We keep hearing from people who work at home on a laptop all day with a separate keyboard. Their screen sits too low and their neck hurts. I'd like us to make a folding laptop stand for them, in black, that lifts the screen toward eye level. I expect about 3,000 a year. It has to cost us no more than 14 euros to make, or the shops won't take it at the price I have in mind.

It should take laptops up to 17 inches, so about 400 by 275 mm and 4 kg, and survive 6 kg without damage. From the lowest setting to the highest, the laptop should rise at least 90 mm at much the same slope. Slope is set separately, and every height needs at least one setting between 15 and 40 degrees. People change it by hand, without tools and with the laptop off. Lifting it should take no more than 20 N. It must hold its setting when someone knocks the desk, and it must not tip over with a laptop on it in any setting. The laptop must not slide off or get scratched, and its underside needs air.

Seen from above, the stand should stay within 450 by 450 mm, whether set up or folded. Folded, it should be no more than 120 mm high, so it fits on a shelf. People will carry it from room to room, so aim for 1.4 kg. It lives indoors on a desk and gets wiped with a damp cloth now and then.

---

**What 4 kg does at the end of an arm**

The laptop has to rise 90 mm and still fold low, so it sits on a long arm hinged near the desk. The arm is 276 mm between its hinges. At the lowest, steepest setting the centre of a 17-inch laptop lies 282 mm ahead of the lower hinge. The moment there is 39 N × 0.282 m = 11 N·m, and the tray and arms add about 2.

A friction hinge would have to hold those 13 N·m for years, yet let an empty tray rise at 20 N. A gas spring suits one weight only, and the tray is sometimes empty. A prop in a toothed rack holds by shape and costs a bent wire and a routed slot, so both height and slope use one.

**Board instead of moulds**

A mould at 20,000 euros would add almost 7 euros to each of the first year's 3,000 stands, half the cost aim. Sheet MDF needs no mould, only a CNC router and a simple drilling jig. It also gives thick sections that take pins and wire ends directly. Every board is therefore a flat outline with holes, routed, sanded and sprayed black. Bores, notches and glue faces stay bare.

**Two arms with the rack between them**

Two 18 mm arms run either side of the centre line, which leaves the middle free for the racks. The lower pin passes through two 15 mm lugs on the base. The height strut is a U of wire. Its ends turn in to the arms and its crossbar lies in the height rack.

That crossbar runs underneath both arms. Straight arms would come down on it before the stand was folded. The arms are therefore cranked at the rear, which carries their straight part over the wire, and they sink until their knees rest on the base.

**Four seats for height**

The height rack has a closed window with four seats, which put the upper hinge about 86, 137, 170 and 189 mm above the desk. Lifting the tray draws the crossbar up the back of a tooth, and its weight drops it into the next seat. The load pushes it down and rearward, into the round of the seat. To lower the stand, a finger holds the crossbar above the teeth. Because the window is closed, its front end stops the arms 3 degrees above the top seat and the wire cannot be lost.

The lowest seat loads the strut most, because the strut's line passes only 49 mm from the lower pin. There it carries 39 × 282 / 49 = 224 N, plus about 45 N from the stand's own weight. Half of that, 135 N, bends the crossbar on a lever of about 25 mm: 3.3 N·m, or 272 MPa in 5 mm wire. Wire of 4 mm would see about 530 MPa. At 6 kg the 5 mm wire reaches about 390 MPa. Annealed stainless would yield, so the wire is bright-drawn 304 with a proof stress of at least 400 MPa.

**Three notches for slope**

Raising the arms flattens the tray by the same angle, so slope needs its own setting. A parallel link would hold one slope but give no choice. Instead, a second wire strut hangs from the tray's brackets and lies in a tilt rack between the arms. From the lowest height to the highest, the slopes are:

- 26, 44 and 62 degrees
- 14, 32 and 50 degrees
- 7, 25 and 43 degrees
- 2, 20 and 38 degrees

The laptop's centre lies behind the upper pin on flat slopes and ahead of it on the steepest, so this strut is both pushed and pulled. Each notch is cut square to the strut and is only 0.3 mm wider than the wire. The tip of the rack stops the tray 2 degrees past the steepest notch.

**Room across the hinges**

The tilt rack is 25 mm thick and spaces the arms. The height rack is surfaced to 23 mm, so it clears each arm by 1 mm. Outside each arm come a 1 mm nylon washer and 0.7 mm of play for paint, glue and sheet tolerance. The 6 mm stainless pins grip in 5.9 mm holes in the lugs and brackets, and turn in 6.1 mm holes in the arms.

**Base and tray**

The base is a Y of 12 mm MDF, 368 by 350 mm. Its legs reach forward under the load and leave out board where none is needed. The tray is 9 mm thick, 268 mm deep and about 309 mm at its widest. A 17-inch laptop overhangs it at the sides, which saves mass. Two 18 mm slots let air through. Two turned aluminium pegs in rubber sleeves stop the laptop sliding and keep metal off its edge.

**Making and buying**

- **Boards:** the router's 5 mm cutter sets the smallest notch. Pilot holes in edges are drilled in a jig.
- **Struts:** both are bent on a CNC wire former from the same wire, with one bend radius.
- **Pins, pegs and sleeves:** cut or turned from stock rod, bar and tube.
- **Bought:** wood screws, M4 peg screws, nylon washers, beech dowels and rubber feet.

**Order of assembly**

1. Thread the height rack onto its strut, because the window is closed.
2. Put the arms on the strut's ends, then glue and dowel the tilt rack between them.
3. Glue and screw the height rack and lugs to the base, and stick on the feet.
4. Slip in the lower washers and press in the lower pin.
5. Lay in the tilt strut, put the brackets on its ends, and screw on the tray.
6. Slip in the upper washers and press in the upper pin.
7. Sleeve the pegs and screw them on from below.

**Check against the brief**

- **Cost, 14 euros:** not costed. Routed sheet, shared wire and pins, and the absence of moulds and knobs all serve it; the height rack's lock will add to it. Quotes for 3,000 sets, lock included, have to settle it.
- **4 kg:** met in the height strut by calculation, at 272 MPa against a proof stress of 400. The tilt strut, pins, boards, teeth and glue joints still have to be worked out, for 6 kg too. **6 kg:** to be tested, since 390 MPa leaves almost no margin; the wire must first be ordered with a higher proof stress.
- **Rise of 90 mm:** met. The middle of the tray rises about 100 mm between 26 degrees at the bottom and 20 degrees at the top.
- **15 to 40 degrees at every height:** met, with 26, 32, 25 and 20 degrees.
- **Lifting force, 20 N:** met, at about 8 N (2.2 N·m over 270 mm).
- **Knocks:** missed. A knock can throw a crossbar off a tooth's tip and drop the laptop, until the height rack's lock is worked out. How well seated struts hold is still to be tested.
- **Tipping:** met at rest. At worst the centre of a 4 kg, 17-inch laptop is 319 mm ahead of the base's rear edge, and the front feet are at 331. A small laptop's centre can lie level with the feet or just past them, but it is light, and the stand's own 1.6 kg, further back, holds it down. A hand pressing on the tray's front edge acts ahead of the feet, so that needs a test. Tipping it there takes at least 20 N: the stand's own 16 N acts about 105 mm behind the feet and the edge lies at most 79 mm ahead of them (410 − 331), which gives 16 × 105 / 79 = 21 N, less about 1 N for a small laptop past the feet. Working a touchpad takes far less.
- **Sliding, scratching and air:** pegs, sleeves and slots provide for them; to be tested with real laptops. The sleeves guard only the front edge: the painted tray has no pads yet, and needs them if it marks the underside.
- **Damp cloth:** not shown. Paint protects the faces, but the bare MDF in bores and notches swells when wet, so a sealer that keeps their fit must be found.
- **450 by 450 mm:** met, at 368 by about 410 at the lowest height and about 406 folded.
- **Folded height, 120 mm:** met, at about 101 over the pegs.
- **Mass, 1.4 kg:** missed. The boards bring it to about 1.6 kg. I keep their thickness for stiffness and for the holes. Will the buyer accept 1.6 kg?

Some weak spots remain. Play of 0.9 mm on a 40 mm lever lets an empty tray rock about 1.3 degrees. A crossbar dropped exactly on a tooth's tip can perch there, so the user must see that it has seated. A glance is too little when a knock could then drop the laptop: the height rack needs a sprung catch or other lock that won't let the tray stay up on a tip, to be worked out and tried at every tooth, at some cost. Its release must also keep fingers clear of the arms, which close down on the crossbar as they fold. The model that follows doesn't have this lock yet, and can't be released without it. The lowest height offers only steep slopes. The base will sag with time, by an estimated 4 mm, so the feet are 5 mm high; that also needs a long test.

design.py (build123d, millimetres) builds the pieces and their assembly, and ends with product, the parts list, where each made piece names the folder of its shop programs. Its other words: bodies: what moves as one, the first standing still; joins: how the copies of a body hold; joints: a tree, each at 0 in the pose drawn; after: joints that move first; holds_by: the pair that keeps a setting, or hand, or load; stops: copies that meet at the end of a range; followers: pushed along until they touch; order: each copy with the way it comes from, and how far; show: about six seconds of the product at work; along: threaded on before the wire is fixed; prop: only held or worked on; pushed: stays until it is moved on; carries: the load of its use; yearly: how many are made in a year; spec: the ratings, loads, sizes and flows of such a product; turn: leaves its place by turning.

FILE: design.py
"""Laptop stand of black-painted MDF: two cranked arms and a tray, each propped by a wire strut in a notched rack."""
from math import acos, asin, atan2, cos, degrees, radians, sin, tan

from build123d import *


def polar(length, angle):
    return Vector(length, 0).rotate(Axis.Z, angle)


# Side views have X toward the rear and Y upward. Corners are (x, y, radius).
EASE = 1  # radius on the boards' edges
PIN_D, PIN_LENGTH, CHAMFER = 6, 94, 0.5
PIN_TIGHT, PIN_FREE, PIN_CLEAR = 5.9, 6.1, 6.5  # its holes in lugs and brackets, in the arms, and in the racks
PIN_KNURL = 12  # length of the diamond knurl that grips the board, on the end that goes in last
WASHER_BORE, WASHER_D, WASHER_T = 6.4, 12, 1  # nylon, M6
END_PLAY = 0.7  # on each side of the arms: room for the sheets' tolerance, glue lines and paint
WIRE_D, WIRE_STUB = 5, 14
WIRE_HOLE = 5.5  # a strut whose ends are a little out of line still falls by its own weight
WIRE_BEND = 1.5 * WIRE_D  # centre-line radius: drawn wire takes no tighter bend
SEAT_R, TOOTH_R = 2.75, 1
SCREW_D, SCREW_HEAD, CLEARANCE, COUNTERSINK, PILOT = 4, 8, 4.5, 9, 2.8  # wood screws
BASE_SCREW_L, TRAY_SCREW_L = 30, 25
FOOT_D, FOOT_SOLE, FOOT_H = 16, 13.4, 5  # higher than the base sags in time
DOWEL_D, DOWEL_L, FLUTES, FLUTE_R, DOWEL_CHAMFER = 10, 60, 20, 0.4, 1.5

# Across the stand: rack, arm, washer, then lug or bracket. The tilt rack spaces the arms, and the height rack clears them by more than the end play
TILT_RACK_T, RACK_T, ARM_T, LUG_T = 25, 23, 18, 15
ARM_X = TILT_RACK_T / 2 + ARM_T / 2
ARM_FACE = ARM_X + ARM_T / 2
LUG_FACE = ARM_FACE + WASHER_T + END_PLAY
LUG_X = LUG_FACE + LUG_T / 2
LEG_X = ARM_FACE + 7  # the height strut's legs

# Base, from the middle of its rear edge
BASE_T, BASE_W, BASE_D, TIP_R = 12, 368, 350, 26
STEM_X = LUG_X + LUG_T / 2
TIP = Vector(BASE_W / 2 - TIP_R, TIP_R - BASE_D)
NECK_Y, NECK_R, SHOULDER_Y, SHOULDER_R, CROTCH_R = -146, 45, -192, 100, 106
LEG_OUTER, LEG_INNER = 28, 33  # a leg's edges, in degrees from straight ahead
FEET = [TIP + polar(8, LEG_OUTER - 90), Vector(30, -26)]

# Lugs and height rack, from the base's rear top edge
PIVOT = Vector(-37, 20)
LUG = [(0, 0, 0), (-26, 37, 14), (-60, 37, 14), (-80, 0, 0)]
RACK = [(-18, 0, 0), (-24, 36, 14), (-188, 44, 22), (-215, 0, 0)]
LUG_SCREWS, RACK_SCREWS = (-22, -56), (-105, -190)
STRUT_LEAN = 124
STRUT_L = 118
SEATS = [Vector(-174, 27), Vector(-162, 23), Vector(-151.5, 16.5), Vector(-141, 10)]  # the four heights, in one row
CROSSBAR = SEATS[1]
TOOTH = Vector(4.5, 2)  # from a seat to the tip of its tooth
LEDGE, LEDGE_END = Vector(-137, 13), Vector(-132.5, 16.5)  # the last tooth: folded, the crossbar idles here under the arms
ROOF_REAR, ROOF_REAR_R, ROOF_FRONT, ROOF_FRONT_R = Vector(-148, 27), 8, Vector(-172, 32), 5

# Arms, from the lower pin, with the straight part level
ARM_RISE, ARM_BELLY, ARM_BACK = 14, 22, 55
HEEL_R, HEEL_ANGLE, HEEL_OUTER_R, HEEL_INNER_R = 19, 120, 45, 36
ARM_TIP = Vector(-267, 70)
KNEE, KNEE_R, ARM_TIP_R = Vector(-190, 39), 30, 14
DOWELS = [(-242, 62), (-182, 42)]
FOLDED = -27.1  # the lift at which the knees lie on the base

# Tray, from the centre of its underside
SLOPE, TRAY_T, TRAY_D = 43, 9, 268
TRAY_SIDE = [(143, TRAY_D / 2, 18), (156, 61, 22), (95, 0, 42)]
VENT_W, VENT_END, VENT_KNEE, VENT_R = 18, (97, 88), (68, 57), 16
TRAY_PIN = Vector(-41, -27)
BRACKET_AT, BRACKET_PITCH = -37, 62
BRACKET_L, BRACKET_H, BRACKET_SLANT, BRACKET_R = 108, 43, 52, 16
PEG_X, PEG_Y, PEG_D, PEG_H = 60, -120, 13, 20
PEG_CORE, PEG_CAP, PEG_CHAMFER = 11, 1, 0.3
SLEEVE_BORE = 10.4  # before it is stretched over the core
PEG_SCREW_D, PEG_SCREW_L, PEG_SCREW_HEAD = 4, 16, 9  # ISO 10642 M4
PEG_THREAD, PEG_DRILL, PEG_DRILL_DEPTH = 10, 3.3, 13

# The tilt strut hangs in the brackets, and its crossbar lies in the tilt rack, which is glued between the arms
PROP_EYE, PROP_L, PROP_X = Vector(3, -7), 82, LUG_FACE - 7  # its hinge in the tray's side view
TILTS, NOTCH_Y, NOTCH_W, NOTCH_LIP, NOTCH_STEP = (0, -18, -36), 62, 5.3, 4, 20
STOP_TILT, NOSE = 2, [(-75, 0, 5), (-62, 0, 14), (-38, -3, 14)]  # only the tip of the rack's nose meets the tray, just past the steepest notch; corners in the tray's side view
TILT_RACK = [(-220, 72, 30), (-155, 70, 2), (-145, 56, 2), (-178, 26, 16), (-270, 58, 20)]  # in the arms' side view

# Places that follow from the sizes
BASE_TOP = FOOT_H + BASE_T
LOWER_PIN = PIVOT + Vector(0, BASE_TOP)
STRUT_EYE = (CROSSBAR + polar(STRUT_L, STRUT_LEAN) - PIVOT).rotate(Axis.Z, ARM_RISE)
TIP_WAY = (ARM_TIP - KNEE).normalized()
UPPER_PIN, STRUT_HINGE = (LOWER_PIN + p.rotate(Axis.Z, -ARM_RISE) for p in (ARM_TIP, STRUT_EYE))
PROP_HINGE = UPPER_PIN + (PROP_EYE - TRAY_PIN).rotate(Axis.Z, SLOPE)
BASE_SCREWS = [(s * LUG_X, y) for s in (-1, 1) for y in LUG_SCREWS] + [(0, y) for y in RACK_SCREWS]
BRACKET_SCREWS = [BRACKET_AT + s * BRACKET_PITCH / 2 for s in (-1, 1)]
TRAY_SCREWS = [(s * LUG_X, y) for s in (-1, 1) for y in BRACKET_SCREWS]
PEGS = [(s * PEG_X, PEG_Y) for s in (-1, 1)]
HEAD_SUNK = (COUNTERSINK - SCREW_HEAD) / 2
BASE_PILOT_DEPTH = BASE_SCREW_L + HEAD_SUNK - BASE_T + 1
TRAY_PILOT_DEPTH = TRAY_SCREW_L + HEAD_SUNK - TRAY_T + 1
TRAY_BACK = Vector(TRAY_D / 2, 0) - TRAY_PIN
FLAT = -SLOPE - ARM_RISE - degrees(atan2(TRAY_BACK.Y, TRAY_BACK.X) + asin((ARM_TIP.Y - ARM_BACK) / TRAY_BACK.length))  # the tray lies on the arms


def rounded(corners):
    """A closed outline through corners (x, y, radius)."""
    with BuildSketch() as outline:
        Polygon(*[corner[:2] for corner in corners], align=None)
        for x, y, radius in corners:
            if radius:
                fillet(outline.vertices().sort_by_distance((x, y, 0))[0], radius)
    return outline.sketch


def tangent(a, a_r, b, b_r):
    """The ends of the straight from an arc about a to one about b; an arc that turns clockwise has a negative radius."""
    out = (b - a).normalized().rotate(Axis.Z, -degrees(acos((a_r - b_r) / (b - a).length)))
    return a + out * a_r, b + out * b_r


def free_edges(board):
    """The outline on both faces of a board, without the edge at Y = 0 by which it is glued."""
    return [e for e in board.faces().filter_by(Plane.XY).edges() if abs(e.center().Y) > 0.01]


def on_glued_edge(places, side):
    """Places along the middle of a board's glued edge; the board lies on that side of Y = 0."""
    return [Location((x, 0, 0), (90 * side, 0, 0)) for x in places]


def underneath(points):
    return [Location((x, y, 0), (180, 0, 0)) for x, y in points]


def base_outline():
    outer, inner = TIP + polar(TIP_R, LEG_OUTER), TIP + polar(TIP_R, 180 + LEG_INNER)
    shoulder = outer + polar((SHOULDER_Y - outer.Y) / cos(radians(LEG_OUTER)), 90 + LEG_OUTER)
    crotch = (0, inner.Y + inner.X / tan(radians(LEG_INNER)))
    with BuildSketch() as outline:
        with BuildLine():
            FilletPolyline((STEM_X, 0), (STEM_X, NECK_Y), shoulder, outer, radius=(NECK_R, SHOULDER_R))
            ThreePointArc(outer, TIP + polar(TIP_R, LEG_OUTER - 90), inner)
            mirror(about=Plane.YZ)
            FilletPolyline(inner, crotch, (-inner.X, inner.Y), radius=CROTCH_R)
            Line((-STEM_X, 0), (STEM_X, 0))
        make_face()
    return outline.sketch


def make_base():
    with BuildPart() as base:
        extrude(base_outline(), BASE_T, dir=(0, 0, 1))
        fillet(base.edges().group_by(Axis.Z)[-1], EASE)
        with Locations(underneath(BASE_SCREWS)):
            CounterSinkHole(CLEARANCE / 2, COUNTERSINK / 2, counter_sink_angle=90)
    return base.part


def make_lug():
    with BuildPart() as lug:
        extrude(rounded(LUG), LUG_T / 2, both=True)
        fillet(free_edges(lug), EASE)
        with Locations(PIVOT):
            Hole(PIN_TIGHT / 2)
        with Locations(on_glued_edge(LUG_SCREWS, 1)):
            Hole(PILOT / 2, BASE_PILOT_DEPTH)
    return lug.part


def height_window():
    """A ratchet with a seat for each height. Lifting draws the crossbar up the back of a tooth, and its weight drops it into the next seat."""
    tips = [seat + TOOTH for seat in SEATS[:-1]] + [LEDGE]
    arcs = [arc for seat, tip in zip(SEATS, tips) for arc in ((seat, SEAT_R), (tip, -TOOTH_R))]
    arcs += [(LEDGE_END, SEAT_R), (ROOF_REAR, ROOF_REAR_R), (ROOF_FRONT, ROOF_FRONT_R)]
    with BuildSketch() as window:
        with BuildLine():
            flanks = [tangent(*a, *b) for a, b in zip(arcs, arcs[1:] + arcs[:1])]
            for flank, following in zip(flanks, flanks[1:] + flanks[:1]):
                TangentArc(flank[1], following[0], tangent=Line(*flank) % 1)
        make_face()
    return window.sketch


def make_height_rack():
    with BuildPart() as rack:
        extrude(rounded(RACK), RACK_T / 2, both=True)
        fillet(free_edges(rack), EASE)
        extrude(height_window(), RACK_T, both=True, mode=Mode.SUBTRACT)
        with Locations(PIVOT):
            Hole(PIN_CLEAR / 2)
        with Locations(on_glued_edge(RACK_SCREWS, 1)):
            Hole(PILOT / 2, BASE_PILOT_DEPTH)
    return rack.part


def arm_outline():
    across = TIP_WAY.rotate(Axis.Z, -90) * ARM_TIP_R
    with BuildSketch() as outline:
        with BuildLine():
            for side, height, heel_r in ((1, ARM_BACK, HEEL_OUTER_R), (-1, ARM_BELLY, HEEL_INNER_R)):
                start, end = polar(side * HEEL_R, HEEL_ANGLE - 90), ARM_TIP + across * side
                heel = start + polar((height - start.Y) / sin(radians(HEEL_ANGLE)), HEEL_ANGLE)
                knee = end - TIP_WAY * (end.Y - height) / TIP_WAY.Y
                FilletPolyline(start, heel, knee, end, radius=(heel_r, KNEE_R))
            CenterArc((0, 0), HEEL_R, HEEL_ANGLE + 90, 180)
            ThreePointArc(ARM_TIP + across, ARM_TIP + TIP_WAY * ARM_TIP_R, ARM_TIP - across)
        make_face()
    return outline.sketch


def make_arm():
    with BuildPart() as arm:
        extrude(arm_outline(), ARM_T / 2, both=True)
        fillet(arm.faces().filter_by(Plane.XY).edges(), EASE)
        with Locations((0, 0), ARM_TIP):
            Hole(PIN_FREE / 2)
        with Locations(STRUT_EYE):
            Hole(WIRE_HOLE / 2)
        with Locations(DOWELS):
            Hole(DOWEL_D / 2)
    return arm.part


def tray_outline():
    side = TRAY_SIDE + [(x, -y, r) for x, y, r in TRAY_SIDE[-2::-1]]
    with BuildLine() as vent:
        FilletPolyline(VENT_END, VENT_KNEE, *[(x, -y) for x, y in (VENT_KNEE, VENT_END)], radius=VENT_R)
    with BuildSketch() as outline:
        add(rounded(side + [(-x, -y, r) for x, y, r in side]))
        for angle in (0, 180):
            SlotArc(vent.wire(), VENT_W, rotation=angle, mode=Mode.SUBTRACT)
    return outline.sketch


def make_tray():
    with BuildPart() as tray:
        extrude(tray_outline(), TRAY_T, dir=(0, 0, 1))
        fillet(tray.faces().filter_by(Plane.XY).edges(), EASE)
        with Locations([(x, y, TRAY_T) for x, y in TRAY_SCREWS]):
            CounterSinkHole(CLEARANCE / 2, COUNTERSINK / 2, counter_sink_angle=90)
        with Locations(underneath(PEGS)):
            CounterSinkHole(CLEARANCE / 2, PEG_SCREW_HEAD / 2, counter_sink_angle=90)
    return tray.part


def bracket_outline():
    foot = BRACKET_L / 2
    crown = foot - BRACKET_H / tan(radians(BRACKET_SLANT))
    corners = [(-foot, 0, 0), (-crown, -BRACKET_H, BRACKET_R), (crown, -BRACKET_H, BRACKET_R), (foot, 0, 0)]
    return rounded([(BRACKET_AT + x, y, r) for x, y, r in corners])


def make_bracket():
    with BuildPart() as bracket:
        extrude(bracket_outline(), LUG_T / 2, both=True)
        fillet(free_edges(bracket), EASE)
        with Locations(TRAY_PIN):
            Hole(PIN_TIGHT / 2)
        with Locations(PROP_EYE):
            Hole(WIRE_HOLE / 2)
        with Locations(on_glued_edge(BRACKET_SCREWS, -1)):
            Hole(PILOT / 2, TRAY_PILOT_DEPTH)
    return bracket.part


def on_arms(point, tilt):
    """A point of the tray's side view, in the arms' side view."""
    return ARM_TIP + (point - TRAY_PIN).rotate(Axis.Z, ARM_RISE + SLOPE + tilt)


def prop_pose(tilt):
    """The seat of the tilt strut's crossbar, and the strut's angle, in the arms' side view."""
    eye = on_arms(PROP_EYE, tilt)
    lean = degrees(asin((NOTCH_Y - eye.Y) / PROP_L))
    return eye + polar(PROP_L, lean), lean


def tilt_rack_outline():
    """Each notch lies square to the strut, so holds push and pull. A step before it leads a loose crossbar against its high rear wall."""
    nose = [(on_arms(Vector(x, y), STOP_TILT), radius) for x, y, radius in NOSE]
    with BuildSketch() as outline:
        add(rounded([(at.X, at.Y, radius) for at, radius in nose] + TILT_RACK))
        for seat, lean in map(prop_pose, TILTS):
            with Locations(Location(seat, lean)):
                with Locations((0, NOTCH_LIP)):
                    SlotCenterToCenter(2 * NOTCH_LIP, NOTCH_W, rotation=90, mode=Mode.SUBTRACT)
                with Locations((NOTCH_W / 2, NOTCH_LIP)):
                    Rectangle(NOTCH_STEP, NOTCH_STEP, align=(Align.MAX, Align.MIN), mode=Mode.SUBTRACT)
        offset(amount=-TOOTH_R)  # in and back rounds the teeth
        offset(amount=TOOTH_R)
    return outline.sketch


def make_tilt_rack():
    with BuildPart() as rack:
        extrude(tilt_rack_outline(), TILT_RACK_T / 2, both=True)
        with Locations(ARM_TIP):
            Hole(PIN_CLEAR / 2)
        with Locations(DOWELS):
            Hole(DOWEL_D / 2)
    return rack.part


def strut_path(length, leg_x, tip_x):
    """A U with its ends turned in or out: the ends lie on the X axis, the crossbar at Y = length."""
    with BuildLine() as path:
        FilletPolyline((-tip_x, 0), (-leg_x, 0), (-leg_x, length), (leg_x, length), (leg_x, 0), (tip_x, 0), radius=WIRE_BEND)
    return path.wire()


def height_strut_path():
    return strut_path(STRUT_L, LEG_X, ARM_FACE - WIRE_STUB)


def tilt_strut_path():
    return strut_path(PROP_L, PROP_X, LUG_FACE + WIRE_STUB)


def wire_strut(path):
    with BuildPart() as strut:
        with BuildSketch(Plane(path @ 0, z_dir=path % 0)):
            Circle(WIRE_D / 2)
        sweep(path=path)
        chamfer(strut.faces().filter_by(GeomType.PLANE).edges(), CHAMFER)
    return strut.part


def make_height_strut():
    return wire_strut(height_strut_path())


def make_tilt_strut():
    return wire_strut(tilt_strut_path())


def make_pin():
    with BuildPart() as pin:
        Cylinder(PIN_D / 2, PIN_LENGTH)
        chamfer(pin.edges().filter_by(GeomType.CIRCLE), CHAMFER)
    return pin.part


def make_peg():
    with BuildPart() as peg:
        with BuildSketch():
            Circle(PEG_CORE / 2)
        extrude(amount=PEG_H - PEG_CAP)
        with BuildSketch(Plane.XY.offset(PEG_H - PEG_CAP)):
            Circle(PEG_D / 2)
        extrude(amount=PEG_CAP)
        chamfer(peg.faces().filter_by(Plane.XY).sort_by(Axis.Z)[::2].edges(), PEG_CHAMFER)
        with Locations(underneath([(0, 0)])):
            Hole(PEG_DRILL / 2, PEG_DRILL_DEPTH)
            Hole(PEG_SCREW_D / 2, PEG_THREAD)
    return peg.part


def make_sleeve():
    with BuildPart() as sleeve:
        with BuildSketch():
            Circle(PEG_D / 2)
            Circle(SLEEVE_BORE / 2, mode=Mode.SUBTRACT)
        extrude(amount=PEG_H - PEG_CAP)
    return sleeve.part


def wood_screw(length):
    r, head = SCREW_D / 2, SCREW_HEAD / 2
    with BuildPart() as screw:
        with BuildSketch(Plane.XZ):
            Polygon((0, 0), (0, -length), (r, 1.2 * SCREW_D - length), (r, r - head), (head, 0), align=None)
        revolve(axis=Axis.Z)
        with BuildSketch():  # cross recess
            Rectangle(4.4, 1)
            Rectangle(1, 4.4)
        extrude(amount=-1.5, mode=Mode.SUBTRACT)
    return screw.part


def make_base_screw():
    return wood_screw(BASE_SCREW_L)


def make_tray_screw():
    return wood_screw(TRAY_SCREW_L)


def make_peg_screw():
    r, head = PEG_SCREW_D / 2, PEG_SCREW_HEAD / 2
    with BuildPart() as screw:
        with BuildSketch(Plane.XZ):
            Polygon((0, 0), (0, -PEG_SCREW_L), (r, -PEG_SCREW_L), (r, r - head), (head, 0), align=None)
        revolve(axis=Axis.Z)
        with BuildSketch():
            RegularPolygon(1.25, 6, major_radius=False)
        extrude(amount=-1.8, mode=Mode.SUBTRACT)
    return screw.part


def make_dowel():
    with BuildPart() as dowel:
        Cylinder(DOWEL_D / 2, DOWEL_L)
        chamfer(dowel.edges().filter_by(GeomType.CIRCLE), DOWEL_CHAMFER)
        with PolarLocations(DOWEL_D / 2, FLUTES, start_angle=180 / FLUTES):
            Cylinder(FLUTE_R, DOWEL_L, mode=Mode.SUBTRACT)
    return dowel.part


def make_washer():
    with BuildPart() as washer:
        with BuildSketch():
            Circle(WASHER_D / 2)
            Circle(WASHER_BORE / 2, mode=Mode.SUBTRACT)
        extrude(amount=WASHER_T)
    return washer.part


def make_foot():
    with BuildPart() as foot:
        Cone(FOOT_SOLE / 2, FOOT_D / 2, FOOT_H, align=(Align.CENTER, Align.CENTER, Align.MAX))
    return foot.part


def xyz(point):
    """A point of the side view, on the stand's middle plane."""
    return [0, point.X, point.Y]


PROP_LEAN = prop_pose(TILTS[0])[1] - ARM_RISE

if __name__ == "__main__":
    side, flip = Plane.YZ.location, Rot(180, 0, 0)
    on_base = Pos(0, 0, BASE_TOP)
    on_arm = Pos(xyz(LOWER_PIN)) * side * Rot(0, 0, -ARM_RISE)
    on_tray = Pos(xyz(UPPER_PIN)) * Rot(SLOPE, 0, 0) * Pos(xyz(-TRAY_PIN))
    lug, arm, bracket, pin, washer, peg, sleeve = make_lug(), make_arm(), make_bracket(), make_pin(), make_washer(), make_peg(), make_sleeve()
    base_screw, tray_screw, peg_screw, dowel, foot = make_base_screw(), make_tray_screw(), make_peg_screw(), make_dowel(), make_foot()
    assembly = Compound(children=[
        Pos(0, 0, FOOT_H) * make_base(),  # Base-1
        *[Pos(s * LUG_X, 0, 0) * on_base * side * lug for s in (-1, 1)],  # Lug
        on_base * side * make_height_rack(),  # Height rack-1
        *[Pos(s * ARM_X, 0, 0) * on_arm * arm for s in (-1, 1)],  # Arm
        on_arm * make_tilt_rack(),  # Tilt rack-1
        *[on_arm * Pos(at) * dowel for at in DOWELS],  # Dowel
        *[Pos(xyz(at)) * side * pin for at in (LOWER_PIN, UPPER_PIN)],  # Pin
        *[Pos(x, at.X, at.Y) * side * washer for at in (LOWER_PIN, UPPER_PIN) for x in (-LUG_FACE, LUG_FACE - WASHER_T)],  # Washer
        Pos(xyz(STRUT_HINGE)) * Rot(STRUT_LEAN - 180, 0, 0) * make_height_strut(),  # Height strut-1
        Pos(xyz(PROP_HINGE)) * Rot(PROP_LEAN, 0, 0) * make_tilt_strut(),  # Tilt strut-1
        on_tray * make_tray(),  # Tray-1
        *[Pos(s * LUG_X, 0, 0) * on_tray * side * bracket for s in (-1, 1)],  # Bracket
        *[on_tray * Pos(x, y, TRAY_T) * peg for x, y in PEGS],  # Peg
        *[on_tray * Pos(x, y, TRAY_T) * sleeve for x, y in PEGS],  # Sleeve
        *[on_tray * Pos(x, y, 0) * flip * peg_screw for x, y in PEGS],  # Peg screw
        *[on_tray * Pos(x, y, TRAY_T - HEAD_SUNK) * tray_screw for x, y in TRAY_SCREWS],  # Tray screw
        *[Pos(x, y, FOOT_H + HEAD_SUNK) * flip * base_screw for x, y in BASE_SCREWS],  # Base screw
        *[Pos(s * at.X, at.Y, FOOT_H) * foot for at in FEET for s in (-1, 1)],  # Foot
    ])


def copies(name, count=2):
    return [f"{name}-{i + 1}" for i in range(count)]


def board(folder):
    return {"folder": folder, "material": "MDF", "finish": "black paint"}


def lift(crossbar):
    """How far the arms are raised when the height strut's crossbar is at this point of the rack."""
    reach, eye = crossbar - PIVOT, STRUT_HINGE - LOWER_PIN
    spread = acos((eye.length**2 + reach.length**2 - STRUT_L**2) / (2 * eye.length * reach.length))
    return degrees(spread + atan2(reach.Y, -reach.X) - atan2(eye.Y, -eye.X))


TOP = lift(ROOF_FRONT + polar(ROOF_FRONT_R - WIRE_D / 2, 113))  # the crossbar is at the front end of its window
PROP_UP = SLOPE - PROP_LEAN  # the tilt strut is held up along the tray
ABOVE_TRAY, BELOW_TRAY = xyz(polar(1, SLOPE + 90)), xyz(polar(1, SLOPE - 90))
product = {
    "name": "Adjustable laptop stand",
    "yearly": 3000,

    "pieces": {
        "Base": board("base"), "Lug": board("lug"), "Height rack": board("height_rack"), "Arm": board("arm"),
        "Tray": board("tray"), "Bracket": board("bracket"), "Tilt rack": board("tilt_rack"),
        "Height strut": {"folder": "height_strut", "material": "stainless steel 304", "finish": "stainless steel"},  # bright-drawn, Rp0.2 400 MPa or more
        "Tilt strut": {"folder": "tilt_strut", "material": "stainless steel 304", "finish": "stainless steel"},
        "Pin": {"folder": "pin", "material": "stainless steel 304", "finish": "stainless steel"},
        "Peg": {"folder": "peg", "material": "aluminium 6061-T6", "finish": "aluminium"},
        "Sleeve": {"folder": "sleeve", "material": "rubber EPDM", "finish": "black rubber"},
        "Tray screw": {"bought": f"WOOD {SCREW_D}x{TRAY_SCREW_L}", "finish": "blackened steel"},
        "Base screw": {"bought": f"WOOD {SCREW_D}x{BASE_SCREW_L}", "finish": "blackened steel"},
        "Peg screw": {"bought": f"ISO10642 M{PEG_SCREW_D}x{PEG_SCREW_L}", "finish": "blackened steel"},
        "Washer": {"bought": f"plastic washer M{PIN_D}, {WASHER_BORE} x {WASHER_D} x {WASHER_T}, thin, nylon", "material": "pa66", "finish": "black plastic"},
        "Dowel": {"bought": f"wood dowel {DOWEL_D} x {DOWEL_L}, beech, fluted", "material": "beech", "finish": "black paint"},  # its ends are touched up
        "Foot": {"bought": f"FOOT {FOOT_D}x{FOOT_H}", "finish": "black rubber"},
    },

    "bodies": {
        "base": ["Base-1"],
        "arms": [*copies("Arm"), "Tilt rack-1", *copies("Dowel")],
        "height strut": ["Height strut-1"],
        "tilt strut": ["Tilt strut-1"],
        "tray": ["Tray-1", "Pin-2", "Washer-3", "Washer-4", *copies("Tray screw", 4), *copies("Bracket"),
                 *copies("Peg"), *copies("Sleeve"), *copies("Peg screw")],
    },
    "joins": [
        *[["Pin-1", piece, "press"] for piece in copies("Lug")],
        *[["Pin-2", piece, "press"] for piece in copies("Bracket")],
        *[[piece, "Base-1", "glue"] for piece in ["Height rack-1", *copies("Lug")]],
        *[[piece, "Base-1", "glue"] for piece in copies("Foot", 4)],  # self-adhesive
        *[[*pair, "glue"] for pair in zip(copies("Peg screw"), copies("Peg"))],  # thread-locking compound
        *[[piece, "Tilt rack-1", "glue"] for piece in copies("Arm")],
        *[[dowel, piece, "glue"] for dowel in copies("Dowel") for piece in ["Tilt rack-1", *copies("Arm")]],
        *[[*pair, "press"] for pair in zip(copies("Sleeve"), copies("Peg"))],  # a stretch fit
    ],
    "joints": [
        {"name": "lift", "type": "hinge", "on": "base", "moves": "arms", "at": xyz(LOWER_PIN), "axis": [-1, 0, 0],
         "range": [FOLDED, TOP], "after": {"prop": PROP_UP, "tilt": FLAT}, "holds_by": ["Height strut-1", "Height rack-1"]},
        {"name": "strut", "type": "hinge", "on": "arms", "moves": "height strut", "at": xyz(STRUT_HINGE), "axis": [1, 0, 0], "range": [-7, 28]},
        # A finger lifts the tilt strut to free the tray; let go, it falls into the next notch
        {"name": "tilt", "type": "hinge", "on": "arms", "moves": "tray", "at": xyz(UPPER_PIN), "axis": [1, 0, 0],
         "range": [FLAT, STOP_TILT], "after": {"prop": PROP_UP}, "holds_by": ["Tilt strut-1", "Tilt rack-1"]},
        {"name": "prop", "type": "hinge", "on": "tray", "moves": "tilt strut", "at": xyz(PROP_HINGE), "axis": [1, 0, 0],
         "range": [0, PROP_UP], "holds_by": "hand"},
    ],
    "stops": [
        {"joint": "lift", "at": FOLDED, "between": ["Arm-1", "Base-1"]},
        {"joint": "tilt", "at": FLAT, "between": ["Tray-1", "Arm-1"]},
        {"joint": "tilt", "at": STOP_TILT, "between": ["Tray-1", "Tilt rack-1"]},
        {"joint": "prop", "at": 0, "between": ["Tilt strut-1", "Tilt rack-1"]},
    ],
    "followers": [{"joint": "strut", "between": ["Height strut-1", "Height rack-1"], "pushed": True}],
    "order": [
        {"put": ["Height strut-1"]},
        {"put": ["Height rack-1"], "along": "Height strut-1"},
        *[{"put": [arm], "turn": {"at": xyz(STRUT_HINGE), "axis": [1, 0, 0], "angle": 30}, "path": [[s * (WIRE_STUB + 1), 0, 0], [0, 0, 100]]}
          for arm, s in zip(copies("Arm"), (1, -1))],
        {"put": ["Tilt rack-1"], "from": [0, 0, 1], "travel": 70},
        {"put": copies("Dowel"), "from": [1, 0, 0], "travel": 70},
        {"put": ["Base-1"], "from": [0, 0, -1], "travel": 20},
        {"put": copies("Lug"), "from": [0, 0, 1], "travel": 90},
        {"put": copies("Base screw", len(BASE_SCREWS)), "from": [0, 0, -1], "travel": 35},
        {"put": copies("Foot", 4), "from": [0, 0, -1], "travel": 10},
        # Each pin is pressed in last, through boards that are already screwed down
        {"put": copies("Washer"), "from": [0, 1, 0], "travel": 40},
        {"put": ["Pin-1"], "from": [1, 0, 0], "travel": 100},
        {"put": ["Tilt strut-1"], "from": xyz(polar(1, PROP_LEAN + 90)), "travel": 30},
        *[{"put": [bracket], "from": [s, 0, 0], "travel": 20} for bracket, s in zip(copies("Bracket"), (-1, 1))],
        {"put": ["Tray-1"], "from": ABOVE_TRAY, "travel": 20},
        {"put": copies("Tray screw", 4), "from": ABOVE_TRAY, "travel": 35},
        {"put": ["Washer-3", "Washer-4"], "from": BELOW_TRAY, "travel": 30},
        {"put": ["Pin-2"], "from": [1, 0, 0], "travel": 100},
        {"group": "pegs", "steps": [{"put": copies("Peg")}, {"put": copies("Sleeve"), "from": BELOW_TRAY, "travel": 25}]},
        {"put": ["@pegs"], "from": ABOVE_TRAY, "travel": 20},
        {"put": copies("Peg screw"), "from": BELOW_TRAY, "travel": 25},
    ],
    "show": [
        {"move": {"prop": PROP_UP}, "seconds": 0.5},
        {"move": {"tilt": FLAT, "lift": FOLDED}, "seconds": 2},
        {"move": {"tilt": 0, "lift": TOP - 0.5}, "seconds": 2.5},
        {"move": {"lift": lift(SEATS[0]), "prop": 0}, "seconds": 1},
    ],
    "carries": [{"on": ["Tray-1"], "newtons": 39}],  # a laptop of 4 kg
    "spec": {"grams": 1400, "size": [BASE_W, None, None],
             "loads": [{"on": "Tray-1", "newtons": 59, "way": [0, 0, -1]},  # proof load, 6 kg
                       {"on": "Peg-1", "newtons": 34, "way": xyz(polar(-1, SLOPE))}]},  # the whole laptop on one peg, at the steepest slope
}
